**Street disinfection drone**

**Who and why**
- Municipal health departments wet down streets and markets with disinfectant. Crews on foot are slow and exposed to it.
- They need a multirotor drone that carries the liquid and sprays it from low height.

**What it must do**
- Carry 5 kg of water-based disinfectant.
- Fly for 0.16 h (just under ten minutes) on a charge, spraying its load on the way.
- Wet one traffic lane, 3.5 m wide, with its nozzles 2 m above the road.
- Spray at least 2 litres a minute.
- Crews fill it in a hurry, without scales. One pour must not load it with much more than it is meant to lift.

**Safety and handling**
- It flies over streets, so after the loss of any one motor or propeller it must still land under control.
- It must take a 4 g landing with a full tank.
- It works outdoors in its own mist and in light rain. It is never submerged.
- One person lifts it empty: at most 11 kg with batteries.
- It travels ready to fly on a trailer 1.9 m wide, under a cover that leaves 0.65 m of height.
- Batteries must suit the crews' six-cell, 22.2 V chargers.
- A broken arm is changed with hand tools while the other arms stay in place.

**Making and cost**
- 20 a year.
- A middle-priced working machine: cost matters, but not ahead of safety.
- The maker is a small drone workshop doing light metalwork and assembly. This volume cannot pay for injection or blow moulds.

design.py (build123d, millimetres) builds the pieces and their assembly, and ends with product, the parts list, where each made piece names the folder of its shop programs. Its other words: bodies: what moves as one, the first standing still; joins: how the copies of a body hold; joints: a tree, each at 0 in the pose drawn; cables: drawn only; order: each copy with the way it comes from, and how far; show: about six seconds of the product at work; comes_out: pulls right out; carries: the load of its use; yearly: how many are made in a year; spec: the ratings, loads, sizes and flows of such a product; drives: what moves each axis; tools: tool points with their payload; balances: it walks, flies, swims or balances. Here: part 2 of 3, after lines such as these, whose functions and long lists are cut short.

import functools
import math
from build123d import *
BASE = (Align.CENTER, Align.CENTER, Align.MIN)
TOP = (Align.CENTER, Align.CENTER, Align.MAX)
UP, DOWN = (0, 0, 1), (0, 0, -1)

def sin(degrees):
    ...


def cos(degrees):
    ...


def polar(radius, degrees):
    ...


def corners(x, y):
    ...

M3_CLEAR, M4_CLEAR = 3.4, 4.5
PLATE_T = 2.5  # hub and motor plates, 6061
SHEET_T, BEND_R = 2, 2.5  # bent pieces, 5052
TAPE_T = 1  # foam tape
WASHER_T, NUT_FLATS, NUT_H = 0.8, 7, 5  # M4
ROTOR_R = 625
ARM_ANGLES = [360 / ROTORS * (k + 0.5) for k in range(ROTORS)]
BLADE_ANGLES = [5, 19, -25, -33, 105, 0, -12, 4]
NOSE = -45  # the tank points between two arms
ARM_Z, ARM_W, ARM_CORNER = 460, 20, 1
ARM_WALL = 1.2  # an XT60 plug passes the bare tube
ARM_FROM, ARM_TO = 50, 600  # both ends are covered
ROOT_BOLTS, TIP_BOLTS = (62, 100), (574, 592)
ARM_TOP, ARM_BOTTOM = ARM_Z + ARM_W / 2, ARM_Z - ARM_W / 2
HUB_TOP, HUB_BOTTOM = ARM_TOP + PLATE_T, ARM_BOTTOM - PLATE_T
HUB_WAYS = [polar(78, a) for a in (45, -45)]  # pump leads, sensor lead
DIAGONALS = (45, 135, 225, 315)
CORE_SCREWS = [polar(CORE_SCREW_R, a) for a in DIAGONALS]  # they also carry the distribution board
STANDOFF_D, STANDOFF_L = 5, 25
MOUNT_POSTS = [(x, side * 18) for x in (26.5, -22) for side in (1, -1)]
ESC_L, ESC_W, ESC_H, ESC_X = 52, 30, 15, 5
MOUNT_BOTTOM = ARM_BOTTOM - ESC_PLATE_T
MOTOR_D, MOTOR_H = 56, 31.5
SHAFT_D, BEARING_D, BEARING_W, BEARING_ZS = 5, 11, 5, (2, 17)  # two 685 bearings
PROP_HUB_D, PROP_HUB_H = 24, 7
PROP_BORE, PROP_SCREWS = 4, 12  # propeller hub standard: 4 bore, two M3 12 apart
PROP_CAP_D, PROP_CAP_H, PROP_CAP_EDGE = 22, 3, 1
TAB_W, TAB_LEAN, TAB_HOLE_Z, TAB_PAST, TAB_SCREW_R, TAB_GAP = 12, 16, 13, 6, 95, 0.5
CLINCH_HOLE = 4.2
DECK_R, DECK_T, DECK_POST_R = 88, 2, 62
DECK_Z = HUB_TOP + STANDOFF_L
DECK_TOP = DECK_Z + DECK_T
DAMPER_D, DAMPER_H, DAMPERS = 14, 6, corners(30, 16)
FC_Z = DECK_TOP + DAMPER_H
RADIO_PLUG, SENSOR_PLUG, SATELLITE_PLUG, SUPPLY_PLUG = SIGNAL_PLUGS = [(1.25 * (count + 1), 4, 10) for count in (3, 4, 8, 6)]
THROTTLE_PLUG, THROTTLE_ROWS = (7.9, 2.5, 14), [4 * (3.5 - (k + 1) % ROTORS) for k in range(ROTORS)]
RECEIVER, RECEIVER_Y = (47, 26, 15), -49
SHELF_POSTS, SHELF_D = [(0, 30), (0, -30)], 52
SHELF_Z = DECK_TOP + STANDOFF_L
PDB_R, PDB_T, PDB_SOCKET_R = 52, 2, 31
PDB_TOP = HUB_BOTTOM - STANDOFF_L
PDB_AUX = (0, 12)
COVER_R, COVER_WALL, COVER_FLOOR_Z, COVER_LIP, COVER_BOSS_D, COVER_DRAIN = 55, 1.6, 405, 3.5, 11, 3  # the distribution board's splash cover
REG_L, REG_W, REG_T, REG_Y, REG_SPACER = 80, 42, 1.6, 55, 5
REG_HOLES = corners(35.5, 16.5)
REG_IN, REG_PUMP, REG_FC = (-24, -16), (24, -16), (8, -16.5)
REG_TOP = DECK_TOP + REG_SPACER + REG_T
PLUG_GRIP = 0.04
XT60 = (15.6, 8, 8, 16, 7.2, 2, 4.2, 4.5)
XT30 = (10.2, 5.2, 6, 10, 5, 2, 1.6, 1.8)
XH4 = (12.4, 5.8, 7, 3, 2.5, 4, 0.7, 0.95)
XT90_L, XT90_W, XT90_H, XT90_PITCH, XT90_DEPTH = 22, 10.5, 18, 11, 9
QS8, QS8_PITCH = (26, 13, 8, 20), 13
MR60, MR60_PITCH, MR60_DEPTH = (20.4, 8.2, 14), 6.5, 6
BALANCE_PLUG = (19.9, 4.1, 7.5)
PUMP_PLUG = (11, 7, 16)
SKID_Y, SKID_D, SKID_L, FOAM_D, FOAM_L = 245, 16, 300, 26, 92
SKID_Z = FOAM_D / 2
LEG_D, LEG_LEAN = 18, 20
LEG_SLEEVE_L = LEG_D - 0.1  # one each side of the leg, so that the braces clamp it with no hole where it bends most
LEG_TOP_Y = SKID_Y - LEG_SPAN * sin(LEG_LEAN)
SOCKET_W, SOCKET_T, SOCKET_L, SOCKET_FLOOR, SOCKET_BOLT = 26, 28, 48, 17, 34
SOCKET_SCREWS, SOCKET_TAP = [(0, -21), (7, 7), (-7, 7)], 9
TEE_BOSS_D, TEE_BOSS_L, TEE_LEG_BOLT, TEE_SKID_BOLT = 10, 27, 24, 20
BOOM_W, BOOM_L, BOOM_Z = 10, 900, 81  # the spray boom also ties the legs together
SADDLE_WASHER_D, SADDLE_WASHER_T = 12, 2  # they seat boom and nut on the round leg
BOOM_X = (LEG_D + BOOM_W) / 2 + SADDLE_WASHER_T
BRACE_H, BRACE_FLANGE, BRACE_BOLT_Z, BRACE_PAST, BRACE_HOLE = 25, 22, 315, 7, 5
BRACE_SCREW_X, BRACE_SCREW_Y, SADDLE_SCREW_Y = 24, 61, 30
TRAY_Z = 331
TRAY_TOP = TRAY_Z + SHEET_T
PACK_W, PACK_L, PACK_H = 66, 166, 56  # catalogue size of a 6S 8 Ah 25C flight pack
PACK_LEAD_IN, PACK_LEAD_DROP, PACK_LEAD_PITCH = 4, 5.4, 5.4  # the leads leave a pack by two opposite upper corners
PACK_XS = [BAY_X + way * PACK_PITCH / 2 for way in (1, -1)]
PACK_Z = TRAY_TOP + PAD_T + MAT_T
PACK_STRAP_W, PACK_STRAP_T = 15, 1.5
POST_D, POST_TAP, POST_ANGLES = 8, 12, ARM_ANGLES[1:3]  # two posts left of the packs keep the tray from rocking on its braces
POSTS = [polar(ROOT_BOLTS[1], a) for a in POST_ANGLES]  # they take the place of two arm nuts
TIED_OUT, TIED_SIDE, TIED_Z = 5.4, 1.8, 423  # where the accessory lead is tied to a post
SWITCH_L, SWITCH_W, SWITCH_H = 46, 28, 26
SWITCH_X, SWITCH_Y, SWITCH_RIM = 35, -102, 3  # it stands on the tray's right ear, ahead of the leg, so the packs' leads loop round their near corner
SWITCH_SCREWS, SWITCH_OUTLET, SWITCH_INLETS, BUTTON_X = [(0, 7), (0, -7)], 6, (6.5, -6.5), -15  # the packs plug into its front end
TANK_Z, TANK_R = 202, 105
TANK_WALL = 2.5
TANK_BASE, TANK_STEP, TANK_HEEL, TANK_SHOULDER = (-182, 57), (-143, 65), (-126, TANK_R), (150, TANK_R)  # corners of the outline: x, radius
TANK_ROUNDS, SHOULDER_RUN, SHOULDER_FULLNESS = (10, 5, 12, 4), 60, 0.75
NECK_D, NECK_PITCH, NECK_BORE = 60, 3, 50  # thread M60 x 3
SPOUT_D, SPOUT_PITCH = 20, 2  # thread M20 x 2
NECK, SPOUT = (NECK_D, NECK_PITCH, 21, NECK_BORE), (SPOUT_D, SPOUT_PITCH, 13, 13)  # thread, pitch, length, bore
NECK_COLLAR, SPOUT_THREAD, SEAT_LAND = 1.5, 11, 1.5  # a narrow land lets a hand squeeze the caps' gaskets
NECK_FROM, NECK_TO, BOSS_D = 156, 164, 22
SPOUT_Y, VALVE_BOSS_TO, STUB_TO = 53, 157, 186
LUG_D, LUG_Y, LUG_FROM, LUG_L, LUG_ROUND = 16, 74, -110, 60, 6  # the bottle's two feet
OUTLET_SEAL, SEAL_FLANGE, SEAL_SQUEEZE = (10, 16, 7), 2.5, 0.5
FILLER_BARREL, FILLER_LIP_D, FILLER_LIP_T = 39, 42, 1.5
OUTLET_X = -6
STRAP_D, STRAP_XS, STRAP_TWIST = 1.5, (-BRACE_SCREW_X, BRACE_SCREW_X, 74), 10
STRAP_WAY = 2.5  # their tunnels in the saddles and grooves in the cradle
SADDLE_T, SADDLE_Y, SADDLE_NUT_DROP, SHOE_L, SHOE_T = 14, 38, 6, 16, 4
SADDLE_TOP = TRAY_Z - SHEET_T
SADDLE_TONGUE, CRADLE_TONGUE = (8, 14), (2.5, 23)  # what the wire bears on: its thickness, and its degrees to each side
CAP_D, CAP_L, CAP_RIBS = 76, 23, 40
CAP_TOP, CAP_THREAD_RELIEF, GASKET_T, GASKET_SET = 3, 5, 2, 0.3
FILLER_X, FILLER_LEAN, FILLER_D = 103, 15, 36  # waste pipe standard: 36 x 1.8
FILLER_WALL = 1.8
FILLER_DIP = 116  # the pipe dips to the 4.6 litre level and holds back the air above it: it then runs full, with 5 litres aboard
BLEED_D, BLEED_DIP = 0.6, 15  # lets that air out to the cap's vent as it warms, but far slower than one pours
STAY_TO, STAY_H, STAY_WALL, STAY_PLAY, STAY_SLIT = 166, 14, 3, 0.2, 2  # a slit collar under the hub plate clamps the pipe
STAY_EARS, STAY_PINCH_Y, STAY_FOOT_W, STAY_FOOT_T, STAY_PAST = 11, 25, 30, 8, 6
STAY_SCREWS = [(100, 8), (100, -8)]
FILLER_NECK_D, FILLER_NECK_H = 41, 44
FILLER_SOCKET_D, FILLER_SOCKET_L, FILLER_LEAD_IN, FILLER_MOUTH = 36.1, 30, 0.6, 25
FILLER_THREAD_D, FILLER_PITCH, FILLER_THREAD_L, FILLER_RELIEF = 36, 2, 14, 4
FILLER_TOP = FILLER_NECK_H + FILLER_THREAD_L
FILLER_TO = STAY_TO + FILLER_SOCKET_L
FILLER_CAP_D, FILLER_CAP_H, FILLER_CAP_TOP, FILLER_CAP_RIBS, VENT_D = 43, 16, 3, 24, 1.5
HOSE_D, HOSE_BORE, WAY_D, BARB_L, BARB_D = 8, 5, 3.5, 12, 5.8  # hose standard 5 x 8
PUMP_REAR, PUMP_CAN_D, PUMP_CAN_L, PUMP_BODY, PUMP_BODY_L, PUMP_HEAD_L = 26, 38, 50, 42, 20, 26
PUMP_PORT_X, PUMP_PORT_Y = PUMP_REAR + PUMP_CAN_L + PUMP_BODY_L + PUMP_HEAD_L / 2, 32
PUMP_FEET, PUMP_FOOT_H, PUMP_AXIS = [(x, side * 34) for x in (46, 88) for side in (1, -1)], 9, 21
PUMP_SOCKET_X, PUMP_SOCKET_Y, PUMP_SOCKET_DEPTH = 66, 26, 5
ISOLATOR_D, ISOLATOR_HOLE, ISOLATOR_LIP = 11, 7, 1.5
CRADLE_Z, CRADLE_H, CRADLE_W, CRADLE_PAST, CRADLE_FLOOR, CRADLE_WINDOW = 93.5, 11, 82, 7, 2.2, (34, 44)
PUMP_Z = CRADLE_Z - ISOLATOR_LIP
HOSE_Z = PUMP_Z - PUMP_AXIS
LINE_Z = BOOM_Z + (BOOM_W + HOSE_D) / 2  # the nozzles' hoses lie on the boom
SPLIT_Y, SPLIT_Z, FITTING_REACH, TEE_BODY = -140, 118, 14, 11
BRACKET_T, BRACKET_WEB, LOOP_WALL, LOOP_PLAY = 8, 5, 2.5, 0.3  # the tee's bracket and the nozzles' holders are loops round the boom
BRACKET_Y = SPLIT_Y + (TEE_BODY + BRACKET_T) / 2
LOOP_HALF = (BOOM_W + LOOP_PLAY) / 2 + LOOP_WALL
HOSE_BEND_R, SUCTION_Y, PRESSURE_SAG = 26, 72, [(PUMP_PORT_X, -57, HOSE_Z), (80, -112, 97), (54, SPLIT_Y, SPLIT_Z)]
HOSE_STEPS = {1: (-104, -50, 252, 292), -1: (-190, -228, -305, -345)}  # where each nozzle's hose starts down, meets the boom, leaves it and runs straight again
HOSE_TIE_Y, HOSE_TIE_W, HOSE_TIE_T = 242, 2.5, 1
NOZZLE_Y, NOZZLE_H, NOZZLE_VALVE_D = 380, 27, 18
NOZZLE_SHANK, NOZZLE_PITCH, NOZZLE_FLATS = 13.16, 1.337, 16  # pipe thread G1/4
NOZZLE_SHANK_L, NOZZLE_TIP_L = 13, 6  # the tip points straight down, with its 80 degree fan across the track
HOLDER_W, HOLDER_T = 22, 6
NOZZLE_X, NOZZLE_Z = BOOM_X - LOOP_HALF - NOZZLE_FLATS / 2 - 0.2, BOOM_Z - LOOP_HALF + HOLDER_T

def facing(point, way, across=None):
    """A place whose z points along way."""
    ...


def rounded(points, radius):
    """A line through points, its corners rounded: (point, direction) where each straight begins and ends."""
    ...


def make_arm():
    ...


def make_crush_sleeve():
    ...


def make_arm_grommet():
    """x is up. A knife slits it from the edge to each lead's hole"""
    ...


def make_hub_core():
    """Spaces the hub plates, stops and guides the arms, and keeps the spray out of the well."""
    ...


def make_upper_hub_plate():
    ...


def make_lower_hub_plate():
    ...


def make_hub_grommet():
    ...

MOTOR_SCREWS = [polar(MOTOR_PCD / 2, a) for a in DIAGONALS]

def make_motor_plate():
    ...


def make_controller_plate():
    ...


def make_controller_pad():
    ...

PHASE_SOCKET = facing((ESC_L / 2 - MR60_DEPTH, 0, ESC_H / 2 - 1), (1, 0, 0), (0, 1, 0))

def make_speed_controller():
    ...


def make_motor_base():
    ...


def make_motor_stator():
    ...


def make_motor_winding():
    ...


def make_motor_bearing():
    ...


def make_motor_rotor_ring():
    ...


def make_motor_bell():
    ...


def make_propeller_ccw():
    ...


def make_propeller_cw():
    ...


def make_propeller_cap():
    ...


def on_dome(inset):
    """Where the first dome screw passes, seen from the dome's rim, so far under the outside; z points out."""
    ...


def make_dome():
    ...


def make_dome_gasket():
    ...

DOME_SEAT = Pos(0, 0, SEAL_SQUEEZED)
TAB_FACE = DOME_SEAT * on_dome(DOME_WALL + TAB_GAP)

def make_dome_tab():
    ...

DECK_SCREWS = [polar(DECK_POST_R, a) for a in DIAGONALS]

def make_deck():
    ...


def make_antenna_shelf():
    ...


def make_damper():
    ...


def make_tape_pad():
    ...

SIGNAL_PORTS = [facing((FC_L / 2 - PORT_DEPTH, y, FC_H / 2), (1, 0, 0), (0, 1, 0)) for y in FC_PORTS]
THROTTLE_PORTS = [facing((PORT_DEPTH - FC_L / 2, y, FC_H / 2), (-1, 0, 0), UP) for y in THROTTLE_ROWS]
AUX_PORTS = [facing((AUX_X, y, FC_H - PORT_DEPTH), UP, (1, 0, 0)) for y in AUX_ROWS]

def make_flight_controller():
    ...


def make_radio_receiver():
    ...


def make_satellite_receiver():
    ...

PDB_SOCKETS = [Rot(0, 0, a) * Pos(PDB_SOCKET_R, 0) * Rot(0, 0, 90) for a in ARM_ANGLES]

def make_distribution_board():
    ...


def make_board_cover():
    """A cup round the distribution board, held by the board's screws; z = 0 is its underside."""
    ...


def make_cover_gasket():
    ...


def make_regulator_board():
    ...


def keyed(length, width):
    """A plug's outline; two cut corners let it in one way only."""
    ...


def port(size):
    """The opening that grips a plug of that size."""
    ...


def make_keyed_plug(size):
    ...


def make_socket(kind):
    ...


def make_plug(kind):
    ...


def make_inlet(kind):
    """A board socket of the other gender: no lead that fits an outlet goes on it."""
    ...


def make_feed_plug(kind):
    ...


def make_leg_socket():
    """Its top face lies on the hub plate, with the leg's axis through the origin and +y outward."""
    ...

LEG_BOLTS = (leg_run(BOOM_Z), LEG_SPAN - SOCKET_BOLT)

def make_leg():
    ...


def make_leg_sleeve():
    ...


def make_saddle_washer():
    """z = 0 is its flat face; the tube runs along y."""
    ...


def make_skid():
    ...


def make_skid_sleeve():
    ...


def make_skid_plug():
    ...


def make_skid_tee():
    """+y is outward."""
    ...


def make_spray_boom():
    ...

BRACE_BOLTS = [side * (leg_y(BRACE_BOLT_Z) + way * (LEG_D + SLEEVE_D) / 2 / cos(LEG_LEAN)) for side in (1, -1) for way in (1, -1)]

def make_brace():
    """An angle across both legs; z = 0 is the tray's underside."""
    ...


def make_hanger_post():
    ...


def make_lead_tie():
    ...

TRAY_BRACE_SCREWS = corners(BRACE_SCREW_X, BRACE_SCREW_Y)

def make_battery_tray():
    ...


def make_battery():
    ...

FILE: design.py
def make_battery_strap():
    height = PACK_Z - TRAY_Z + PACK_H
    with BuildPart() as strap:
        with BuildSketch(Plane.YZ), Locations((0, height / 2)):
            RectangleRounded(PACK_L + 2 * PACK_STRAP_T, height + 2 * PACK_STRAP_T, 1 + PACK_STRAP_T)
            RectangleRounded(PACK_L, height, 1, mode=Mode.SUBTRACT)
        extrude(amount=PACK_STRAP_W / 2, both=True)
        with Locations((0, PACK_L / 2 + PACK_STRAP_T, height / 2)):  # its buckle and lap, on the pack's free end
            Box(PACK_STRAP_W + 5, 2.5, 10, align=(Align.CENTER, Align.MIN, Align.CENTER))
    return strap.part


PACK_PORTS = [facing((SWITCH_L / 2, y, SWITCH_H / 2), (1, 0, 0), UP) for y in SWITCH_INLETS]  # both have minus, the cut end, below
BUTTON = facing((BUTTON_X, -SWITCH_W / 2, SWITCH_H / 2), (0, -1, 0))


def make_power_switch():
    with BuildPart() as switch:
        Box(SWITCH_L, SWITCH_W, SWITCH_H, align=BASE)
        fillet(switch.edges().filter_by(Axis.Z), 1)
        with BuildSketch(Plane.XY.offset(SWITCH_H)), Locations((0, SWITCH_OUTLET)):
            add(keyed(QS8[0] - 1.6, QS8[1] - 1.6))
        extrude(amount=2 - QS8[2], mode=Mode.SUBTRACT)
        with Locations([facing((x, y, 0), DOWN) for x, y in SWITCH_SCREWS]):
            Hole(1.5, 7)
        with BuildSketch(*[Plane(place) for place in PACK_PORTS]):
            add(keyed(XT90_L - 2, XT90_W - 2))
        extrude(amount=-XT90_DEPTH, mode=Mode.SUBTRACT)
        with Locations(BUTTON):
            Hole(5, 1.5)
    return switch.part


def make_arming_button():
    with BuildPart() as button:
        Cylinder(5, 5, align=BASE)
        fillet(button.edges().group_by(Axis.Z)[-1], 1.5)
    return button.part


def make_battery_plug():
    with BuildPart() as plug:
        extrude(keyed(XT90_L, XT90_W), amount=XT90_H)
        extrude(keyed(XT90_L - 2 + PLUG_GRIP, XT90_W - 2 + PLUG_GRIP), amount=0.5 - XT90_DEPTH)
    return plug.part


# ======== Tank

@functools.cache
def tank_shell(inset):
    """What is round of the bottle, so far under its outside."""
    shoulder, root = Vector(TANK_SHOULDER), (NECK_FROM, NECK_D / 2)
    side, front = [shoulder + (Vector(p) - shoulder).normalized() * SHOULDER_RUN for p in (TANK_HEEL, root)]
    with BuildPart() as shell:
        with BuildSketch(Plane.XY.rotated((45, 0, 0))) as section:
            with BuildLine():
                Polyline((TANK_BASE[0], 0), TANK_BASE, TANK_STEP, TANK_HEEL, side)
                Bezier(side, shoulder, front, weights=(1, SHOULDER_FULLNESS, 1))
                Polyline(front, root, (NECK_TO, root[1]), (NECK_TO, 0))
                mirror(about=Plane.XZ)
            make_face()
            for (x, r), radius in zip((TANK_BASE, TANK_STEP, TANK_HEEL, root), TANK_ROUNDS):
                fillet([v for v in section.vertices() if math.hypot(v.X - x, abs(v.Y) - r) < 0.01], radius)
            if inset:
                offset(amount=-inset)
            split(bisect_by=Plane.XZ, keep=Keep.BOTTOM)
        revolve(axis=Axis.X)
    return shell.part


def tank_body(inset):
    """The tank's outside, or with the wall as inset its inside."""
    with BuildPart() as body:
        add(tank_shell(inset))
        spouts = [(BOSS_D, (FILLER_X, -SPOUT_Y, 0), (1, 0, 0), VALVE_BOSS_TO - FILLER_X), (BOSS_D, (FILLER_X, SPOUT_Y, 0), (1, 0, 0), STUB_TO - FILLER_X),
                  *[(LUG_D, (LUG_FROM, side * LUG_Y, 0), (-1, 0, 0), LUG_L) for side in (1, -1)]]
        for d, start, way, length in spouts:
            with Locations(facing(start, way)):
                Cylinder(d / 2 - inset, length - inset, align=BASE)
            if d == LUG_D:
                fillet(body.edges(Select.LAST).filter_by(GeomType.CIRCLE).sort_by(Axis.X)[0], LUG_ROUND - inset)
    return body.part


TANK_NECKS = [(NECK, facing((NECK_TO, 0, 0), (1, 0, 0), UP)), (SPOUT, facing((VALVE_BOSS_TO, -SPOUT_Y, 0), (1, 0, 0), UP)), (SPOUT, facing((STUB_TO, SPOUT_Y, 0), (1, 0, 0), UP))]
FILLER_AXIS = facing((FILLER_X, 0, TANK_R), (sin(FILLER_LEAN), 0, cos(FILLER_LEAN)), (cos(FILLER_LEAN), 0, -sin(FILLER_LEAN)))


def threaded_neck(d, pitch, length, bore):
    relief, start, lip = d / 2 - 0.75 * pitch, NECK_COLLAR + 1.5 * pitch, (d - pitch) / 2
    with BuildPart() as neck:
        with BuildSketch(Plane.XZ):
            Polygon((bore / 2, 0), (d / 2, 0), (d / 2, NECK_COLLAR), (relief, NECK_COLLAR), (relief, start), (d / 2, start), (d / 2, length - pitch / 2),
                    (lip, length), (lip - SEAT_LAND, length), (bore / 2, length - 2), align=None)
        revolve(axis=Axis.Z)
    return neck.part


def make_tank():
    with BuildPart() as tank:
        add(tank_body(0))
        add(tank_body(TANK_WALL), mode=Mode.SUBTRACT)
        for size, place in TANK_NECKS:
            with Locations(place):
                Hole(size[3] / 2, TANK_WALL + 1)
                add(threaded_neck(*size))
        for place, barrel in ((FILLER_AXIS, FILLER_BARREL), (facing((OUTLET_X, 0, -TANK_R), DOWN), OUTLET_SEAL[1])):  # cut with a hole saw at fitting
            with Locations(place):
                Cylinder((barrel - SEAL_SQUEEZE) / 2, barrel, mode=Mode.SUBTRACT)
    return tank.part


def make_outlet_seal():
    """A top-hat seal; z = 0 is its flange's seat. What is pushed through it spreads its barrel in the hole and its lip behind the wall."""
    inner, outer, length = OUTLET_SEAL[0] / 2, OUTLET_SEAL[1] / 2, OUTLET_SEAL[2]
    with BuildPart() as seal:
        with BuildSketch(Plane.XZ):
            Polygon((inner, SEAL_FLANGE), (outer + 3, SEAL_FLANGE), (outer + 3, 0), (outer, 0), (outer, 2.5 - length), (outer + 0.8, 2.5 - length), (outer - 0.8, -length),
                    (inner, -length), align=None)
        revolve(axis=Axis.Z)
    return seal.part


def round_filler(outside, bore):
    """A sleeve on the filler's axis, through the tank's wall."""
    with BuildPart() as sleeve, Locations(FILLER_AXIS):
        Cylinder(outside / 2, FILLER_BARREL)
        Hole(bore / 2)
    return sleeve.part


def make_filler_seal():
    """A grommet as it sits: both its lips lie on the bottle's curved wall. z = 0 is the tank's axis."""
    wide = FILLER_LIP_D + 2
    with BuildPart() as seal:
        add(round_filler(FILLER_LIP_D, FILLER_D - SEAL_SQUEEZE))
        add(tank_shell(-FILLER_LIP_T), mode=Mode.INTERSECT)
        add(tank_shell(TANK_WALL + FILLER_LIP_T), mode=Mode.SUBTRACT)
        add(round_filler(wide, FILLER_BARREL + 1) & tank_shell(TANK_WALL / 2), mode=Mode.SUBTRACT)  # the inner lip is the smaller one
        add((round_filler(wide, FILLER_BARREL) & tank_shell(0)) - tank_shell(TANK_WALL), mode=Mode.SUBTRACT)  # the groove for the wall
    return seal.part


def strap_room(saddled, cradled):
    """What a wire closes round: the tank, a saddle's tongue above it and the pump cradle's below."""
    tongues = [(way, *tongue) for way, tongue, there in ((1, SADDLE_TONGUE, saddled), (-1, CRADLE_TONGUE, cradled)) if there]
    with BuildSketch() as room:
        with BuildLine():
            meets = {1: 90, -1: -90}
            for way, thick, arc in tongues:
                meets[way] = way * (90 - arc - math.degrees(math.acos(TANK_R / (TANK_R + thick))))
                CenterArc((0, 0), TANK_R + thick, way * 90, -way * arc)
                Line(polar(TANK_R + thick, way * (90 - arc)), polar(TANK_R, meets[way]))
            CenterArc((0, 0), TANK_R, meets[1], meets[-1] - meets[1])
            mirror(about=Plane.YZ)
        make_face()
        fillet([v for v in room.vertices() if math.hypot(v.X, v.Y) > TANK_R + 1 and abs(v.X) > 1], 20)
    return room.sketch


def make_saddle():
    """Hangs under a brace's flange and lies on the tank, with a shoe toward +x; z = 0 is the tank's axis."""
    top, room = SADDLE_TOP - TANK_Z, strap_room(True, False)
    with BuildPart() as block:
        with BuildSketch(Plane.YZ):
            Rectangle(2 * SADDLE_Y, top, align=(Align.CENTER, Align.MIN))
            Circle(TANK_R, mode=Mode.SUBTRACT)
        extrude(amount=SADDLE_T / 2, both=True)
        with BuildSketch(Plane.YZ.offset(SADDLE_T / 2)):
            Rectangle(2 * SADDLE_Y, top, align=(Align.CENTER, Align.MIN))
            Circle(TANK_R + SHOE_T, mode=Mode.INTERSECT)
            Circle(TANK_R, mode=Mode.SUBTRACT)
        extrude(amount=SHOE_L)
        with BuildSketch(Plane.YZ):  # the wire's tunnel
            add(room)
            offset(amount=STRAP_WAY)
            add(room, mode=Mode.SUBTRACT)
        extrude(amount=STRAP_WAY / 2, both=True, mode=Mode.SUBTRACT)
        with Locations((0, SADDLE_SCREW_Y, top), (0, -SADDLE_SCREW_Y, top)):
            Hole(M4_CLEAR / 2, SADDLE_NUT_DROP + NUT_H + 2)
            with Locations((SADDLE_T / 2, 0, -SADDLE_NUT_DROP)):  # a nut slides in over the shoe
                Box(SADDLE_T / 2 + 4.2, NUT_FLATS + 0.2, NUT_H + 0.3, align=(Align.MAX, Align.CENTER, Align.MAX), mode=Mode.SUBTRACT)
    return block.part


def tank_strap(saddled, cradled):
    with BuildSketch(Plane.YZ) as line:
        add(strap_room(saddled, cradled))
        offset(amount=STRAP_D / 2)
    path = line.sketch.face().outer_wire()
    with BuildPart() as strap:
        with BuildSketch(Plane(path @ 0, z_dir=path % 0)):
            Circle(STRAP_D / 2)
        sweep(path=path)
        with Locations((0, TANK_R + STRAP_D + 0.1, 0)):  # its ends, twisted tight and laid flat
            Cylinder(STRAP_D, STRAP_TWIST)
    return strap.part


def screw_cap(outside, height, top, thread, relief, ribs):
    """z = 0 is its inner floor, which presses the gasket on the neck."""
    with BuildPart() as cap:
        with Locations((0, 0, top)):
            Cylinder(outside / 2, height, align=TOP)
        chamfer(cap.edges().group_by(Axis.Z)[-1], 1.5)
        with PolarLocations(outside / 2 + 0.7, ribs):  # its grip
            Hole(1.5)
        Cylinder(thread / 2, height, align=TOP, mode=Mode.SUBTRACT)
        Cylinder(thread / 2 + 0.25, relief, align=TOP, mode=Mode.SUBTRACT)
    return cap.part


def make_tank_cap():
    return screw_cap(CAP_D, CAP_L, CAP_TOP, NECK_D, CAP_THREAD_RELIEF, CAP_RIBS)


def flat_gasket(outside, bore):
    with BuildPart() as gasket:
        Cylinder(outside / 2, GASKET_T, align=TOP)
        Hole(bore / 2)
    return gasket.part


def make_cap_gasket():
    return flat_gasket(NECK_D, NECK_BORE)


def make_filler_gasket():
    return flat_gasket(FILLER_THREAD_D, FILLER_MOUTH)


def spout_nut(outside):
    """A fluted nut for the M20 necks; z = 0 is its seat on the neck's end."""
    with BuildPart() as nut:
        with Locations((0, 0, 3)):
            Cylinder(outside / 2, SPOUT_THREAD + 3, align=TOP)
        chamfer(nut.edges().group_by(Axis.Z)[-1], 1.5)
        with PolarLocations(outside / 2 + 0.8, 12):
            Hole(1.5)
        Cylinder(SPOUT_D / 2, SPOUT_THREAD, align=TOP, mode=Mode.SUBTRACT)
    return nut.part


def make_stub_cap():
    with BuildPart() as cap:
        add(spout_nut(25))
    return cap.part


def make_relief_valve_nut():
    with BuildPart() as nut:
        add(spout_nut(28))
        with Locations((0, 0, 3)):
            Hole(4, 2)
    return nut.part


def make_relief_valve_stem():
    with BuildPart() as stem:
        with BuildSketch(Plane.XZ):
            Polygon((0, 1), (4, 1), (4, 3), (5, 3), (5, 15), (8, 17), (8, 26), (6.5, 28), (0, 28), align=None)
        revolve(axis=Axis.Z)
    return stem.part


def make_filler_pipe():
    """z = 0 is where it enters the tank."""
    with BuildPart() as pipe:
        with BuildSketch(Plane.XY.offset(-FILLER_DIP)):
            Circle(FILLER_D / 2)
            Circle(FILLER_D / 2 - FILLER_WALL, mode=Mode.SUBTRACT)
        extrude(amount=FILLER_DIP + FILLER_TO)
        with Locations(facing((-FILLER_D / 2, 0, -BLEED_DIP), (-1, 0, 0))):
            Hole(BLEED_D / 2, 2 * FILLER_WALL)
    return pipe.part


def make_filler_neck():
    """A socket on the pipe's end, threaded for the cap; z = 0 is its seat on the stay."""
    thread, body, socket, bore = FILLER_THREAD_D / 2, FILLER_NECK_D / 2, FILLER_SOCKET_D / 2, FILLER_MOUTH / 2
    relief, lip = thread - 0.75 * FILLER_PITCH, thread - 1.5
    with BuildPart() as neck:
        with BuildSketch(Plane.XZ):
            Polygon((bore, FILLER_SOCKET_L), (socket, FILLER_SOCKET_L), (socket, FILLER_LEAD_IN), (socket + FILLER_LEAD_IN, 0), (body, 0), (body, FILLER_NECK_H),
                    (relief, FILLER_NECK_H), (relief, FILLER_NECK_H + FILLER_RELIEF), (thread, FILLER_NECK_H + FILLER_RELIEF), (thread, FILLER_TOP - 1.5),
                    (lip, FILLER_TOP), (lip - SEAT_LAND, FILLER_TOP), (bore, FILLER_TOP - (lip - SEAT_LAND - bore)), align=None)
        revolve(axis=Axis.Z)
    return neck.part


STAY_COLLAR = Pos(0, 0, TANK_Z - ARM_TOP) * FILLER_AXIS * Pos(0, 0, STAY_TO)
STAY_PINCH = STAY_COLLAR * Pos(0, STAY_PINCH_Y, -STAY_H / 2)


def make_filler_stay():
    """z = 0 is its foot's seat under the upper hub plate."""
    bore, heel = (FILLER_D + STAY_PLAY) / 2, STAY_SCREWS[0][0] - STAY_PAST
    reach = STAY_PINCH_Y + STAY_PAST
    with BuildPart() as stay:
        with BuildSketch(), Locations((heel, 0)):
            RectangleRounded(STAY_COLLAR.position.X - heel - bore / 2, STAY_FOOT_W, 4, align=(Align.MIN, Align.CENTER))
        extrude(amount=-STAY_FOOT_T)
        with BuildSketch(Plane(STAY_COLLAR)):
            Circle(bore + STAY_WALL)
            RectangleRounded(STAY_EARS, reach, 1, align=(Align.CENTER, Align.MIN))
        extrude(amount=-STAY_H)
        with Locations(STAY_COLLAR):
            Cylinder(bore + STAY_WALL, STAY_H, align=BASE, mode=Mode.SUBTRACT)
            CounterSinkHole(bore, bore + FILLER_LEAD_IN, 2 * STAY_H, 90)
            Box(STAY_SLIT, reach, 2 * STAY_H, align=(Align.CENTER, Align.MIN, Align.MAX), mode=Mode.SUBTRACT)
        with Locations(STAY_PINCH * Rot(0, 90, 0)):
            Cylinder(M3_CLEAR / 2, STAY_EARS, mode=Mode.SUBTRACT)
        with Locations(STAY_SCREWS):
            Hole(M3_CLEAR / 2)
    return stay.part


def make_filler_cap():
    with BuildPart() as cap:
        add(screw_cap(FILLER_CAP_D, FILLER_CAP_H, FILLER_CAP_TOP, FILLER_THREAD_D, FILLER_RELIEF, FILLER_CAP_RIBS))
        Hole(VENT_D / 2)  # lets air in as the tank empties
    return cap.part


# ======== Pump and spray line

def hose(points):
    marks = rounded(points, HOSE_BEND_R)
    with BuildPart() as tube:
        with BuildLine() as path:
            for k, ((a, way), (b, _)) in enumerate(zip(marks, marks[1:])):
                TangentArc(a, b, tangent=way) if k % 2 else Line(a, b)
        with BuildSketch(Plane(marks[0][0], z_dir=marks[0][1])):
            Circle(HOSE_D / 2)
            Circle(HOSE_BORE / 2, mode=Mode.SUBTRACT)
        sweep(path=path.wire())
    return tube.part


def barb(reach):
    """A hose tail along z, whose shoulder stands at reach; the clamp sits behind its ridge."""
    stem = HOSE_BORE / 2 + 0.1
    with BuildPart() as tail:
        with BuildSketch(Plane.XZ):
            Polygon((0, 0), (HOSE_D / 2 + 1, 0), (HOSE_D / 2 + 1, reach), (stem, reach), (stem, reach + BARB_L - 4), (BARB_D / 2, reach + BARB_L - 4),
                    (stem - 0.3, reach + BARB_L), (0, reach + BARB_L), align=None)
        revolve(axis=Axis.Z)
    return tail.part


OUTLET_Z = TANK_Z - TANK_R - SEAL_FLANGE
OUTLET_REACH = OUTLET_Z - HOSE_Z


def make_outlet_strainer():
    """z points down from the seal's flange; the slotted thimble stands inside the tank, and the whole pulls straight down for cleaning."""
    stem, behind, top = (OUTLET_SEAL[0] + SEAL_SQUEEZE) / 2, -OUTLET_SEAL[2] - SEAL_FLANGE, -26
    with BuildPart() as outlet:
        with BuildSketch(Plane.XZ):
            Polygon((0, OUTLET_REACH + 6), (6, OUTLET_REACH + 6), (6, 3), (10, 3), (10, 0), (stem, 0), (stem, behind), (stem + 0.6, behind), (stem - 0.7, behind - 3),
                    (stem - 0.7, top), (0, top), align=None)
        revolve(axis=Axis.Z)
        with Locations(facing((0, 0, OUTLET_REACH), (0, -1, 0))):
            add(barb(FITTING_REACH))
            Cylinder(WAY_D / 2, FITTING_REACH + BARB_L, align=BASE, mode=Mode.SUBTRACT)
        with Locations((0, 0, top + 2)):
            Cylinder(3, OUTLET_REACH - top + 1, align=BASE, mode=Mode.SUBTRACT)
        with Locations([(0, 0, behind - z) for z in (1.5, 4.5, 7.5, 10.5, 13.5)]):
            Box(4, 3 * stem, 1.6, mode=Mode.SUBTRACT)
    return outlet.part


def make_hose_tee():
    with BuildPart() as tee:
        ways = [facing((0, 0, 0), way) for way in ((1, 0, 0), (0, 1, 0), (0, -1, 0))]
        Box(TEE_BODY, TEE_BODY, TEE_BODY)
        with Locations(ways):
            add(barb(FITTING_REACH))
        with Locations(ways):
            Cylinder(WAY_D / 2, FITTING_REACH + BARB_L, align=BASE, mode=Mode.SUBTRACT)
        Box(WAY_D + 1, WAY_D + 1, WAY_D + 1, mode=Mode.SUBTRACT)
    return tee.part


def make_hose_clamp():
    with BuildPart() as clamp:
        Cylinder(HOSE_D / 2 + 0.5, 5)
        with Locations((HOSE_D / 2 + 1.2, 0, 0)):  # its pinched ear
            Box(3, 3, 5)
        Hole(HOSE_D / 2)
    return clamp.part


def make_hose_bracket():
    """A loop round the boom, which is its origin, with an eye for the tee."""
    eye, bore = (0, SPLIT_Z - BOOM_Z), HOSE_D + 2 + LOOP_PLAY
    with BuildPart() as bracket:
        with BuildSketch(Plane.XZ):
            RectangleRounded(2 * LOOP_HALF, 2 * LOOP_HALF, 2)
            Rectangle(BRACKET_WEB, eye[1], align=(Align.CENTER, Align.MIN))
            with Locations(eye):
                Circle(bore / 2 + LOOP_WALL)
                Circle(bore / 2, mode=Mode.SUBTRACT)
            Rectangle(BOOM_W + LOOP_PLAY, BOOM_W + LOOP_PLAY, mode=Mode.SUBTRACT)
        extrude(amount=BRACKET_T / 2, both=True)
        with Locations(facing((0, 0, 0), (1, 0, 0))):
            Hole(M3_CLEAR / 2)
    return bracket.part

def make_nozzle_holder():
    """A loop round the boom, which is its origin, with an ear astern; the loop's side keeps the nozzle's hexagon from turning."""
    seat = (NOZZLE_X - BOOM_X, 0, NOZZLE_Z - BOOM_Z)
    with BuildPart() as holder:
        with BuildSketch(Plane.XY.offset(seat[2])):
            with Locations(seat[:2]):
                Circle(HOLDER_W / 2)
            Rectangle(-seat[0], HOLDER_W, align=(Align.MAX, Align.CENTER))
        extrude(amount=-HOLDER_T)
        with BuildSketch(Plane.XZ):
            RectangleRounded(2 * LOOP_HALF, 2 * LOOP_HALF, 2)
        extrude(amount=HOLDER_W / 2, both=True)
        Box(BOOM_W + LOOP_PLAY, HOLDER_W, BOOM_W + LOOP_PLAY, mode=Mode.SUBTRACT)
        Hole(M3_CLEAR / 2)
        with Locations(seat):
            CounterSinkHole(NOZZLE_SHANK / 2 + 0.2, NOZZLE_SHANK / 2 + 0.7, HOLDER_T, 90)
    return holder.part


def make_hose_tie():
    """Binds a hose on the boom, which is its origin."""
    with BuildSketch() as room:
        Rectangle(BOOM_W, BOOM_W)
        with Locations((0, LINE_Z - BOOM_Z)):
            Circle(HOSE_D / 2)
        make_hull()
    with BuildPart() as tie:
        with BuildSketch(Plane.XZ):
            add(room.sketch)
            offset(amount=HOSE_TIE_T)
            add(room.sketch, mode=Mode.SUBTRACT)
        extrude(amount=HOSE_TIE_W / 2, both=True)
        with Locations((-(BOOM_W + HOSE_TIE_T) / 2, 0, 0)):  # its locking head
            Box(3.5, 4, 4, align=(Align.MAX, Align.CENTER, Align.CENTER))
    return tie.part


NOZZLE_INLET = facing((0, 0, LINE_Z - NOZZLE_Z), (0, -1, 0), DOWN)


def make_nozzle():
    """An elbow with its anti-drip valve under the top cap; z = 0 is its seat, the hose comes from -y and the tip looks down."""
    valve, tip = NOZZLE_VALVE_D / 2, -NOZZLE_SHANK_L - NOZZLE_TIP_L
    with BuildPart() as nozzle:
        with BuildSketch(Plane.XZ):
            Polygon((0, tip), (4, tip), (5, tip + 1), (5, -NOZZLE_SHANK_L), (NOZZLE_SHANK / 2, -NOZZLE_SHANK_L), (NOZZLE_SHANK / 2, 0), (7, 0), (7, NOZZLE_H - 9),
                    (valve, NOZZLE_H - 9), (valve, NOZZLE_H - 1.5), (valve - 1.5, NOZZLE_H), (0, NOZZLE_H), align=None)
        revolve(axis=Axis.Z)
        with BuildSketch():
            RegularPolygon(NOZZLE_FLATS / 2, 6, major_radius=False, rotation=30)
        extrude(amount=5)
        with Locations(NOZZLE_INLET):
            add(barb(FITTING_REACH))
            Cylinder(WAY_D / 2, FITTING_REACH + BARB_L, align=BASE, mode=Mode.SUBTRACT)
        with Locations((0, 0, tip + 3)):
            Cylinder(WAY_D / 2 + 0.5, NOZZLE_INLET.position.Z - tip, align=BASE, mode=Mode.SUBTRACT)
        with Locations((0, 0, tip)):  # the orifice; the slit spreads the fan across the track
            Cylinder(0.6, 3, align=BASE, mode=Mode.SUBTRACT)
            Box(1.4, 10, 3, mode=Mode.SUBTRACT)
    return nozzle.part


def make_nozzle_nut():
    with BuildPart() as nut:
        with BuildSketch():
            RegularPolygon(8.5, 6, major_radius=False)
        extrude(amount=5)
        Hole(NOZZLE_SHANK / 2)
    return nut.part


def make_pump_cradle():
    """Lies against the tank's belly; z = 0 is the tank's axis."""
    rear, front, under = STRAP_XS[1] - CRADLE_PAST + STRAP_WAY, PUMP_FEET[-1][0] + CRADLE_PAST, CRADLE_Z - TANK_Z
    with BuildPart() as cradle:
        with BuildSketch(Plane.XY.offset(under)):
            with Locations(((front + rear) / 2, 0)):
                RectangleRounded(front - rear, CRADLE_W, 3)
            with Locations((sum(STRAP_XS[1:]) / 2, 0)):
                RectangleRounded(*CRADLE_WINDOW, 6, mode=Mode.SUBTRACT)
            with Locations(PUMP_FEET):
                Circle(M4_CLEAR / 2, mode=Mode.SUBTRACT)
        extrude(amount=CRADLE_H)
        with Locations(facing((0, 0, 0), (1, 0, 0), UP)):
            Hole(TANK_R)
        with BuildSketch(*[Plane.YZ.offset(x) for x in STRAP_XS[1:]]):  # the wires' grooves
            Rectangle(2 * TANK_R, 4 * TANK_R)
            add(strap_room(False, True), mode=Mode.SUBTRACT)
        extrude(amount=STRAP_WAY / 2, both=True, mode=Mode.SUBTRACT)
        with BuildSketch(Plane.XY.offset(under + CRADLE_FLOOR)), Locations(PUMP_FEET):  # pockets for the nuts
            RegularPolygon(NUT_FLATS / 2 + 0.1, 6, major_radius=False)
        extrude(amount=CRADLE_H, mode=Mode.SUBTRACT)
    return cradle.part


def make_pump_isolator():
    neck, lip, top = ISOLATOR_HOLE / 2, ISOLATOR_D / 2, PUMP_FOOT_H + ISOLATOR_LIP
    with BuildPart() as isolator:
        with BuildSketch(Plane.XZ):
            Polygon((2.1, -ISOLATOR_LIP), (neck + 1, -ISOLATOR_LIP), (neck + 1, 0), (neck, 0), (neck, PUMP_FOOT_H), (lip, PUMP_FOOT_H), (lip, top), (2.1, top), align=None)
        revolve(axis=Axis.Z)
    return isolator.part


PUMP_SOCKET = facing((PUMP_SOCKET_X, PUMP_SOCKET_DEPTH - PUMP_SOCKET_Y, PUMP_AXIS), (0, -1, 0), (1, 0, 0))


def along_pump(x):
    return Plane((PUMP_REAR + x, 0, PUMP_AXIS), x_dir=(0, 1, 0), z_dir=(1, 0, 0))


def make_pump():
    head = PUMP_CAN_L + PUMP_BODY_L
    with BuildPart() as pump:
        with BuildSketch(along_pump(0)):
            Circle(PUMP_CAN_D / 2)
        extrude(amount=PUMP_CAN_L)
        with BuildSketch(along_pump(PUMP_CAN_L)):
            RectangleRounded(PUMP_BODY - 2, PUMP_BODY - 2, 12)
        extrude(amount=PUMP_BODY_L)
        with BuildSketch(along_pump(head)):
            RectangleRounded(PUMP_BODY, PUMP_BODY, 6)
        extrude(amount=PUMP_HEAD_L)
        with BuildSketch(along_pump(head + PUMP_HEAD_L)):  # pressure switch and cover screws
            RectangleRounded(22, 26, 4)
            with Locations(corners(16, 16)):
                Circle(2.7)
        extrude(amount=3)
        with BuildSketch(), Locations([(x, 0) for x, _ in PUMP_FEET[::2]]):
            SlotCenterToCenter(2 * PUMP_FEET[0][1], 13, rotation=90)
        extrude(amount=PUMP_FOOT_H)
        with Locations(PUMP_FEET):
            Hole(ISOLATOR_HOLE / 2)
        with BuildSketch(Plane(PUMP_SOCKET)):
            RectangleRounded(PUMP_PLUG[0] + 4, PUMP_PLUG[1] + 4, 2)
        extrude(amount=PUMP_SOCKET_DEPTH, both=True)
        with BuildSketch(Plane(PUMP_SOCKET)):
            add(port(PUMP_PLUG))
        extrude(amount=PUMP_SOCKET_DEPTH, mode=Mode.SUBTRACT)
        with Locations([facing((PUMP_PORT_X, 0, PUMP_AXIS), (0, side, 0)) for side in (1, -1)]):
            add(barb(PUMP_PORT_Y))
            Cylinder(8, PUMP_PORT_Y - 2, align=BASE)
            Cylinder(WAY_D / 2, PUMP_PORT_Y + BARB_L, align=BASE, mode=Mode.SUBTRACT)
        for x, length, d in ((2, head - 4, 3.24), (6, PUMP_CAN_L - 12, 27), (PUMP_CAN_L + 5, 12, 24), (head + 6, PUMP_HEAD_L - 12, 28)):  # bearings, magnets, crank case, diaphragm chamber
            with BuildSketch(along_pump(x)):
                Circle(d / 2)
            extrude(amount=length, mode=Mode.SUBTRACT)
        with Locations((PUMP_REAR + 12, 0, PUMP_AXIS)):  # the motor's vents
            Box(4, PUMP_CAN_D + 2, 8, mode=Mode.SUBTRACT)
    return pump.part


def make_pump_armature():
    with BuildPart() as armature:
        for x, length, d, throw in ((2.1, PUMP_CAN_L + PUMP_BODY_L - 4.2, 3.2, 0), (7, 8, 9, 0), (17, PUMP_CAN_L - 26, 26, 0), (PUMP_CAN_L + 7, 8, 16, 1.5)):  # shaft, commutator, core, eccentric
            with BuildSketch(along_pump(x)), Locations((throw, 0)):
                Circle(d / 2)
            extrude(amount=length)
    return armature.part


def nozzle_line(side):
    """From the tee down onto the boom, along it past the leg, and across to the nozzle."""
    down, meet, leave, straight = HOSE_STEPS[side]
    return hose([(BOOM_X, SPLIT_Y + side * FITTING_REACH, SPLIT_Z), (BOOM_X, down, SPLIT_Z), (BOOM_X, meet, LINE_Z), (BOOM_X, leave, LINE_Z),
                 (NOZZLE_X, straight, LINE_Z), (NOZZLE_X, side * (NOZZLE_Y - FITTING_REACH), LINE_Z)])


def make_suction_hose():
    return hose([(OUTLET_X, FITTING_REACH, HOSE_Z), (OUTLET_X, SUCTION_Y, HOSE_Z), (PUMP_PORT_X, SUCTION_Y, HOSE_Z), (PUMP_PORT_X, PUMP_PORT_Y, HOSE_Z)])


def make_pressure_hose():
    return hose([(PUMP_PORT_X, -PUMP_PORT_Y, HOSE_Z), *PRESSURE_SAG, (BOOM_X + FITTING_REACH, SPLIT_Y, SPLIT_Z)])


# ======== Standard parts

def make_cap_screw(d, length):
    head = {3: 5.5, 4: 7}[d]
    with BuildPart() as screw:
        Cylinder(head / 2, d, align=BASE)
        chamfer(screw.edges().group_by(Axis.Z)[-1], d / 10)
        Cylinder(d / 2, length, align=TOP)
        with BuildSketch(Plane.XY.offset(d)):
            RegularPolygon({3: 2.5, 4: 3}[d] / 2, 6, major_radius=False)
        extrude(amount=-0.55 * d, mode=Mode.SUBTRACT)
    return screw.part


def make_button_screw(d, length):
    with BuildPart() as screw:
        with BuildSketch(Plane.XZ):
            with BuildLine():
                Polyline((0.45 * d, 0.55 * d), (0, 0.55 * d), (0, -length), (d / 2, -length), (d / 2, 0), (0.95 * d, 0), (0.95 * d, 0.08 * d))
                RadiusArc((0.95 * d, 0.08 * d), (0.45 * d, 0.55 * d), -d)
            make_face()
        revolve(axis=Axis.Z)
        with BuildSketch(Plane.XY.offset(0.55 * d)):
            RegularPolygon({3: 2, 4: 2.5}[d] / 2, 6, major_radius=False)
        extrude(amount=-0.35 * d, mode=Mode.SUBTRACT)
    return screw.part


def make_lock_nut(d):
    flats = {3: 5.5, 4: 7}[d]
    with BuildPart() as nut:
        with BuildSketch():
            RegularPolygon(flats / 2, 6, major_radius=False)
        extrude(amount=0.8 * d)
        Cylinder(0.47 * flats, d + 1, align=BASE)
        Hole(d / 2)
    return nut.part


def make_ring(outside, bore, height):
    with BuildPart() as ring:
        Cylinder(outside / 2, height, align=BASE)
        Hole(bore / 2)
    return ring.part


def make_clinch_nut():
    with BuildPart() as nut:
        Cylinder(3.15, 1.5, align=BASE)
        Cylinder(CLINCH_HOLE / 2, 0.9, align=TOP)
        Hole(1.5)
    return nut.part


# ======== Places

CRAFT = Rot(0, 0, NOSE)  # x toward the nose, y to the left
FLIP = Rot(180, 0, 0)
ARMS = [Rot(0, 0, a) for a in ARM_ANGLES]
TIPS = [arm * Pos(ROTOR_R, 0, 0) for arm in ARMS]
MOTORS = [tip * Pos(0, 0, HUB_TOP) for tip in TIPS]
BELLS = [Pos(motor.position) * Rot(0, 0, a) for motor, a in zip(MOTORS, BLADE_ANGLES)]
TABS = [CRAFT * Pos(0, 0, HUB_TOP) * Rot(0, 0, a) for a in DIAGONALS]
SIDES = (1, -1)  # left, right
FEET = [CRAFT * Pos(0, side * SKID_Y, SKID_Z) for side in SIDES]
LEGS = [foot * Rot(side * LEG_LEAN, 0, 0) for foot, side in zip(FEET, SIDES)]
SOCKETS = [CRAFT * Rot(0, 0, a) * Pos(0, LEG_TOP_Y, HUB_BOTTOM) for a in (0, 180)]
SKIDS = [CRAFT * Rot(0, 0, a) * Pos(0, SKID_Y, SKID_Z) for a in (0, 180)]
BOOM = CRAFT * Pos(BOOM_X, 0, BOOM_Z)
HOLDERS = [BOOM * Pos(0, side * NOZZLE_Y, 0) for side in SIDES]
NOZZLES = [CRAFT * Pos(NOZZLE_X, side * NOZZLE_Y, NOZZLE_Z) * Rot(0, 0, a) for side, a in zip(SIDES, (0, 180))]
TANK = CRAFT * Pos(0, 0, TANK_Z)
CAP_SEAT, VALVE_SEAT, STUB_SEAT = [TANK * place * Pos(0, 0, size[2]) for size, place in TANK_NECKS]
OUTLET = CRAFT * facing((OUTLET_X, 0, OUTLET_Z), DOWN, (1, 0, 0))
PUMP_PLACE = CRAFT * Pos(0, 0, PUMP_Z) * FLIP
CLAMP_IN = 4.5  # from a hose's end
CLAMP_OUT = FITTING_REACH + CLAMP_IN
SPLIT = CRAFT * Pos(BOOM_X, SPLIT_Y, SPLIT_Z)
HOSE_CLAMPS = [*[CRAFT * facing((x, y, HOSE_Z), along, DOWN) for x, y, along in (  # two to each hose; z points to the hose's end
    (OUTLET_X, CLAMP_OUT, (0, -1, 0)), (PUMP_PORT_X, PUMP_PORT_Y + CLAMP_IN, (0, -1, 0)), (PUMP_PORT_X, -PUMP_PORT_Y - CLAMP_IN, (0, 1, 0)))],
    SPLIT * facing((CLAMP_OUT, 0, 0), (-1, 0, 0), DOWN),
    *[place for side, seat in zip(SIDES, NOZZLES) for place in (
        SPLIT * facing((0, side * CLAMP_OUT, 0), (0, -side, 0), DOWN), seat * NOZZLE_INLET * Pos(0, 0, CLAMP_OUT) * FLIP)]]
BRACKET = BOOM * Pos(0, BRACKET_Y, 0)
STAY = CRAFT * Pos(0, 0, ARM_TOP)
FILLER = TANK * FILLER_AXIS
FILLER_SEAT = FILLER * Pos(0, 0, STAY_TO + FILLER_TOP + GASKET_T - GASKET_SET)
SWITCH = CRAFT * Pos(SWITCH_X, SWITCH_Y, TRAY_TOP)
BALANCE_PLUGS = [CRAFT * Pos(x - PACK_W / 2 + PACK_LEAD_IN, PACK_L / 2 + 13, PACK_Z + 20) * Rot(0, 0, 90) for x in PACK_XS]
ESCS = [tip * Pos(ESC_X, 0, ARM_BOTTOM + TAPE_T) for tip in TIPS]
FC = CRAFT * Pos(0, 0, FC_Z)
PDB = CRAFT * Pos(0, 0, PDB_TOP)
REG = CRAFT * Pos(0, REG_Y, REG_TOP)
XT30_PLACES = [PDB * Pos(PDB_AUX), REG * Pos(REG_PUMP)]
SPARE_PLUG = CRAFT * facing((214, 100, 367), (-cos(40), 0, sin(40)), (0, 1, 0))
ON_POST = [a - NOSE in POST_ANGLES for a in ARM_ANGLES]  # the arms whose outer root bolt carries a post


def at(points, z, frame=CRAFT):
    return [frame * Pos(x, y, z) for x, y in points]


def lengthwise(frame, x):
    """A place on frame's x axis whose z points away from the origin."""
    return frame * facing((x, 0, 0), (math.copysign(1, x), 0, 0), (0, 1, 0))


def crosswise(frame, y):
    return frame * facing((0, y, 0), (0, math.copysign(1, y), 0), (1, 0, 0))


if __name__ == "__main__":
    arm, sleeve, grommet = make_arm(), make_crush_sleeve(), make_arm_grommet()
    motor_plate, controller_plate, controller_pad, controller = make_motor_plate(), make_controller_plate(), make_controller_pad(), make_speed_controller()
    base, stator, winding, bearing = make_motor_base(), make_motor_stator(), make_motor_winding(), make_motor_bearing()
    rotor_ring, bell, ccw, cw, prop_cap = make_motor_rotor_ring(), make_motor_bell(), make_propeller_ccw(), make_propeller_cw(), make_propeller_cap()
    m4x35, m4x30, m3x16 = make_cap_screw(4, 35), make_cap_screw(4, 30), make_button_screw(3, 16)
    m3x8, m3x10, m4x10, m4x20 = make_button_screw(3, 8), make_button_screw(3, 10), make_button_screw(4, 10), make_button_screw(4, 20)
    m3x20, m3x30, m4x16, m4x40 = make_button_screw(3, 20), make_cap_screw(3, 30), make_button_screw(4, 16), make_cap_screw(4, 40)
    nut3, nut4, clinch, washer4, saddle_washer = make_lock_nut(3), make_lock_nut(4), make_clinch_nut(), make_ring(9, 4.3, WASHER_T), make_saddle_washer()
    short_standoff, standoff, spacer, washer = make_ring(STANDOFF_D, 3, ARM_W), make_ring(STANDOFF_D, 3, STANDOFF_L), make_ring(6, 3.2, REG_SPACER), make_ring(7, 3.2, 0.5)
    tab, damper, tape, saddle, skid_tee = make_dome_tab(), make_damper(), make_tape_pad(), make_saddle(), make_skid_tee()
    throttle_plug, phase_plug, balance_plug = make_keyed_plug(THROTTLE_PLUG), make_keyed_plug(MR60), make_keyed_plug(BALANCE_PLUG)
    xt60_socket, xt60_plug, xt30_socket, xt30_plug, battery_plug = make_socket(XT60), make_plug(XT60), make_socket(XT30), make_plug(XT30), make_battery_plug()
    leg_socket, leg, skid, foam, skid_plug, brace = make_leg_socket(), make_leg(), make_skid(), make_skid_sleeve(), make_skid_plug(), make_brace()
    post, battery, battery_strap, holder, nozzle, nozzle_nut = make_hanger_post(), make_battery(), make_battery_strap(), make_nozzle_holder(), make_nozzle(), make_nozzle_nut()
    isolator, hose_clamp, hose_tie, leg_sleeve, hub_grommet = make_pump_isolator(), make_hose_clamp(), make_hose_tie(), make_leg_sleeve(), make_hub_grommet()
    tee_bolts = [place for leg_place, foot, side in zip(LEGS, FEET, SIDES) for place in (leg_place * Pos(0, 0, TEE_LEG_BOLT), foot * Pos(side * TEE_SKID_BOLT, 0, 0))]
    tee_sides = [side for side in SIDES for _ in range(2)]
    boom_bolts, socket_bolts = [[place * Pos(0, 0, s) for place in LEGS] for s in LEG_BOLTS]
    brace_bolts = [CRAFT * Pos(0, y, BRACE_BOLT_Z) for y in BRACE_BOLTS]
    reg_holes = [(x, REG_Y + y) for x, y in REG_HOLES]

    assembly = Compound(children=[
        CRAFT * Pos(0, 0, HUB_BOTTOM) * make_lower_hub_plate(),  # Lower hub plate-1
        CRAFT * Pos(0, 0, ARM_TOP) * make_upper_hub_plate(),  # Upper hub plate-1
        CRAFT * Pos(0, 0, ARM_BOTTOM) * make_hub_core(),  # Hub core-1
        *[p * m3x30 for p in at(CORE_SCREWS, HUB_TOP)],  # Core screw, thread lock
        *[a * Pos(0, 0, ARM_Z) * arm for a in ARMS],  # Arm
        *[a * Pos(r, 0, ARM_BOTTOM + ARM_WALL) * sleeve for a in ARMS for r in ROOT_BOLTS + TIP_BOLTS],  # Crush sleeve
        *[a * facing((ARM_TO, 0, ARM_Z), (-1, 0, 0), UP) * grommet for a in ARMS],  # Arm grommet
        *[p * hub_grommet for z in (HUB_BOTTOM, ARM_TOP) for p in at(HUB_WAYS, z)],  # Hub grommet
        *[a * Pos(r, 0, HUB_TOP) * m4x35 for a, on_post in zip(ARMS, ON_POST) for r in ROOT_BOLTS[:2 - on_post]],  # Root bolt
        *[p * m4x35 for p in at(POSTS, HUB_TOP)],  # Post bolt, thread lock
        *[a * Pos(r, 0, HUB_BOTTOM) * FLIP * nut4 for a, on_post in zip(ARMS, ON_POST) for r in ROOT_BOLTS[:2 - on_post]],  # Root nut
        *[a * Pos(r, 0, HUB_TOP) * m4x30 for a in ARMS for r in TIP_BOLTS],  # Tip bolt
        *[a * Pos(r, 0, MOUNT_BOTTOM) * FLIP * nut4 for a in ARMS for r in TIP_BOLTS],  # Tip nut
        *[tip * Pos(0, 0, ARM_TOP) * motor_plate for tip in TIPS],  # Motor plate
        *[tip * Pos(0, 0, MOUNT_BOTTOM) * controller_plate for tip in TIPS],  # Controller plate
        *[p * short_standoff for tip in TIPS for p in at(MOUNT_POSTS, ARM_BOTTOM, tip)],  # Mount standoff
        *[p * m3x8 for tip in TIPS for p in at(MOUNT_POSTS, HUB_TOP, tip)],  # Upper mount screw, thread lock
        *[p * FLIP * m3x8 for tip in TIPS for p in at(MOUNT_POSTS, MOUNT_BOTTOM, tip)],  # Lower mount screw, thread lock
        *[tip * Pos(ESC_X, 0, ARM_BOTTOM) * controller_pad for tip in TIPS],  # Controller pad
        *[esc * controller for esc in ESCS],  # Speed controller
        *[esc * PHASE_SOCKET * phase_plug for esc in ESCS],  # Phase plug
        *[m * base for m in MOTORS],  # Motor base
        *[m * stator for m in MOTORS],  # Motor stator
        *[m * winding for m in MOTORS],  # Motor winding
        *[m * Pos(0, 0, z) * bearing for m in MOTORS for z in BEARING_ZS],  # Motor bearing
        *[b * rotor_ring for b in BELLS],  # Motor rotor ring
        *[b * bell for b in BELLS],  # Motor bell
        *[p * FLIP * m3x8 for tip in TIPS for p in at(MOTOR_SCREWS, ARM_TOP, tip)],  # Motor screw, thread lock
        *[b * Pos(0, 0, MOTOR_H) * ccw for b in BELLS[0::2]],  # Propeller CCW
        *[b * Pos(0, 0, MOTOR_H) * cw for b in BELLS[1::2]],  # Propeller CW
        *[b * Pos(0, 0, MOTOR_H + PROP_HUB_H) * prop_cap for b in BELLS],  # Propeller cap
        *[b * Pos(0, side * PROP_SCREWS / 2, MOTOR_H + PROP_HUB_H + PROP_CAP_H) * m3x16 for b in BELLS for side in SIDES],  # Propeller screw, thread lock

        CRAFT * Pos(0, 0, HUB_TOP) * DOME_SEAT * make_dome(),  # Dome-1
        CRAFT * Pos(0, 0, HUB_TOP) * make_dome_gasket(),  # Dome gasket-1
        *[t * tab for t in TABS],  # Dome tab
        *[t * TAB_FACE * Pos(0, 0, -SHEET_T) * FLIP * clinch for t in TABS],  # Tab clinch nut
        *[t * Pos(TAB_SCREW_R, 0, SHEET_T) * m3x10 for t in TABS],  # Tab screw
        *[t * Pos(TAB_SCREW_R, 0, -PLATE_T) * FLIP * nut3 for t in TABS],  # Tab nut
        *[t * DOME_SEAT * on_dome(0) * washer for t in TABS],  # Dome washer
        *[t * DOME_SEAT * on_dome(-0.5) * m3x8 for t in TABS],  # Dome screw, nylon patch
        CRAFT * Pos(0, 0, DECK_Z) * make_deck(),  # Deck-1
        *[p * standoff for p in at(DECK_SCREWS, HUB_TOP) + at(SHELF_POSTS, DECK_TOP) + at(CORE_SCREWS, PDB_TOP)],  # Standoff
        *[p * m3x8 for p in at(DECK_SCREWS, DECK_TOP) + at(SHELF_POSTS, SHELF_Z + DECK_T)],  # Upper standoff screw, thread lock
        *[p * FLIP * m3x8 for p in at(DECK_SCREWS, ARM_TOP) + at(SHELF_POSTS, DECK_Z)],  # Lower standoff screw, thread lock
        *[p * damper for p in at(DAMPERS, DECK_TOP)],  # Damper
        FC * make_flight_controller(),  # Flight controller-1
        FC * SIGNAL_PORTS[0] * make_keyed_plug(RADIO_PLUG),  # Radio plug-1
        FC * SIGNAL_PORTS[1] * make_keyed_plug(SENSOR_PLUG),  # Sensor plug-1
        FC * SIGNAL_PORTS[2] * make_keyed_plug(SATELLITE_PLUG),  # Satellite plug-1
        FC * SIGNAL_PORTS[3] * make_keyed_plug(SUPPLY_PLUG),  # Supply plug-1
        *[FC * p * throttle_plug for p in THROTTLE_PORTS],  # Throttle plug
        FC * AUX_PORTS[0] * throttle_plug,  # Spray plug-1
        *[p * tape for p in (CRAFT * Pos(0, RECEIVER_Y, DECK_TOP), CRAFT * Pos(0, 0, SHELF_Z + DECK_T))],  # Tape pad
        CRAFT * Pos(0, RECEIVER_Y, DECK_TOP + TAPE_T) * make_radio_receiver(),  # Radio receiver-1
        CRAFT * Pos(0, 0, SHELF_Z) * make_antenna_shelf(),  # Antenna shelf-1
        CRAFT * Pos(0, 0, SHELF_Z + DECK_T + TAPE_T) * make_satellite_receiver(),  # Satellite receiver-1
        REG * Pos(0, 0, -REG_T) * make_regulator_board(),  # Regulator board-1
        *[p * spacer for p in at(reg_holes, DECK_TOP)],  # Board spacer
        *[p * m3x16 for p in at(reg_holes, REG_TOP)],  # Board screw
        *[p * FLIP * nut3 for p in at(reg_holes, DECK_Z)],  # Board nut
        REG * Pos(REG_FC) * make_socket(XH4),  # XH socket-1
        REG * Pos(REG_FC) * Pos(0, 0, XH4[2]) * make_plug(XH4),  # XH plug-1
        REG * Pos(REG_IN) * make_inlet(XT30),  # XT30 inlet-1
        REG * Pos(REG_IN) * Pos(0, 0, XT30[2]) * make_feed_plug(XT30),  # XT30 feed plug-1
        PDB * Pos(0, 0, -PDB_T) * make_distribution_board(),  # Distribution board-1
        CRAFT * Pos(0, 0, COVER_FLOOR_Z) * make_board_cover(),  # Board cover-1
        CRAFT * Pos(0, 0, HUB_BOTTOM) * FLIP * make_cover_gasket(),  # Cover gasket-1
        *[p * FLIP * m3x10 for p in at(CORE_SCREWS, PDB_TOP - PDB_T - 2)],  # Cover screw, nylon patch
        *[PDB * p * xt60_socket for p in PDB_SOCKETS],  # XT60 socket
        *[PDB * p * Pos(0, 0, XT60[2]) * xt60_plug for p in PDB_SOCKETS],  # XT60 plug
        *[p * xt30_socket for p in XT30_PLACES],  # XT30 socket
        *[p * Pos(0, 0, XT30[2]) * xt30_plug for p in XT30_PLACES],  # XT30 plug
        SPARE_PLUG * xt60_plug,  # Accessory plug-1

        *[s * leg_socket for s in SOCKETS],  # Leg socket
        *[p * m4x10 for s in SOCKETS for p in at(SOCKET_SCREWS, PLATE_T, s)],  # Socket screw, thread lock
        *[place * leg for place in LEGS],  # Leg
        *[p * facing((-LEG_SLEEVE_L / 2, 0, 0), (1, 0, 0)) * leg_sleeve for p in brace_bolts],  # Leg sleeve
        *[lengthwise(p, SOCKET_W / 2) * m4x35 for p in socket_bolts],  # Leg bolt
        *[lengthwise(p, -SOCKET_W / 2) * nut4 for p in socket_bolts],  # Leg nut
        *[place * skid_tee for place in SKIDS],  # Skid tee
        *[place * skid for place in SKIDS],  # Skid
        *[lengthwise(foot, way * SKID_L / 2) * foam for foot in FEET for way in SIDES],  # Skid sleeve
        *[lengthwise(foot, way * SKID_L / 2) * skid_plug for foot in FEET for way in SIDES],  # Skid plug
        *[crosswise(p, side * TEE_BOSS_L / 2) * m4x35 for p, side in zip(tee_bolts, tee_sides)],  # Tee bolt
        *[crosswise(p, -side * TEE_BOSS_L / 2) * nut4 for p, side in zip(tee_bolts, tee_sides)],  # Tee nut
        BOOM * make_spray_boom(),  # Spray boom-1
        *[lengthwise(p, way * (LEG_D / 2 + SADDLE_WASHER_T)) * saddle_washer for way in SIDES for p in boom_bolts],  # Saddle washer
        *[lengthwise(p, BOOM_X + BOOM_W / 2) * m4x40 for p in boom_bolts],  # Boom bolt
        *[lengthwise(p, -LEG_D / 2 - SADDLE_WASHER_T) * nut4 for p in boom_bolts],  # Boom nut
        *[CRAFT * Pos(0, 0, TRAY_Z) * Rot(0, 0, a) * brace for a in (0, 180)],  # Brace
        *[lengthwise(p, LEG_D / 2 + SHEET_T) * m4x30 for p in brace_bolts],  # Brace bolt
        *[lengthwise(p, -LEG_D / 2 - SHEET_T) * nut4 for p in brace_bolts],  # Brace nut

        *[p * post for p in at(POSTS, TRAY_TOP)],  # Hanger post
        CRAFT * Pos(*POSTS[0], TIED_Z) * make_lead_tie(),  # Lead tie-1
        CRAFT * Pos(0, 0, TRAY_Z) * make_battery_tray(),  # Battery tray-1
        *[p * FLIP * m4x10 for p in at(POSTS, TRAY_Z)],  # Post screw, thread lock
        *[p * m4x10 for p in at(TRAY_BRACE_SCREWS, TRAY_TOP)],  # Tray screw
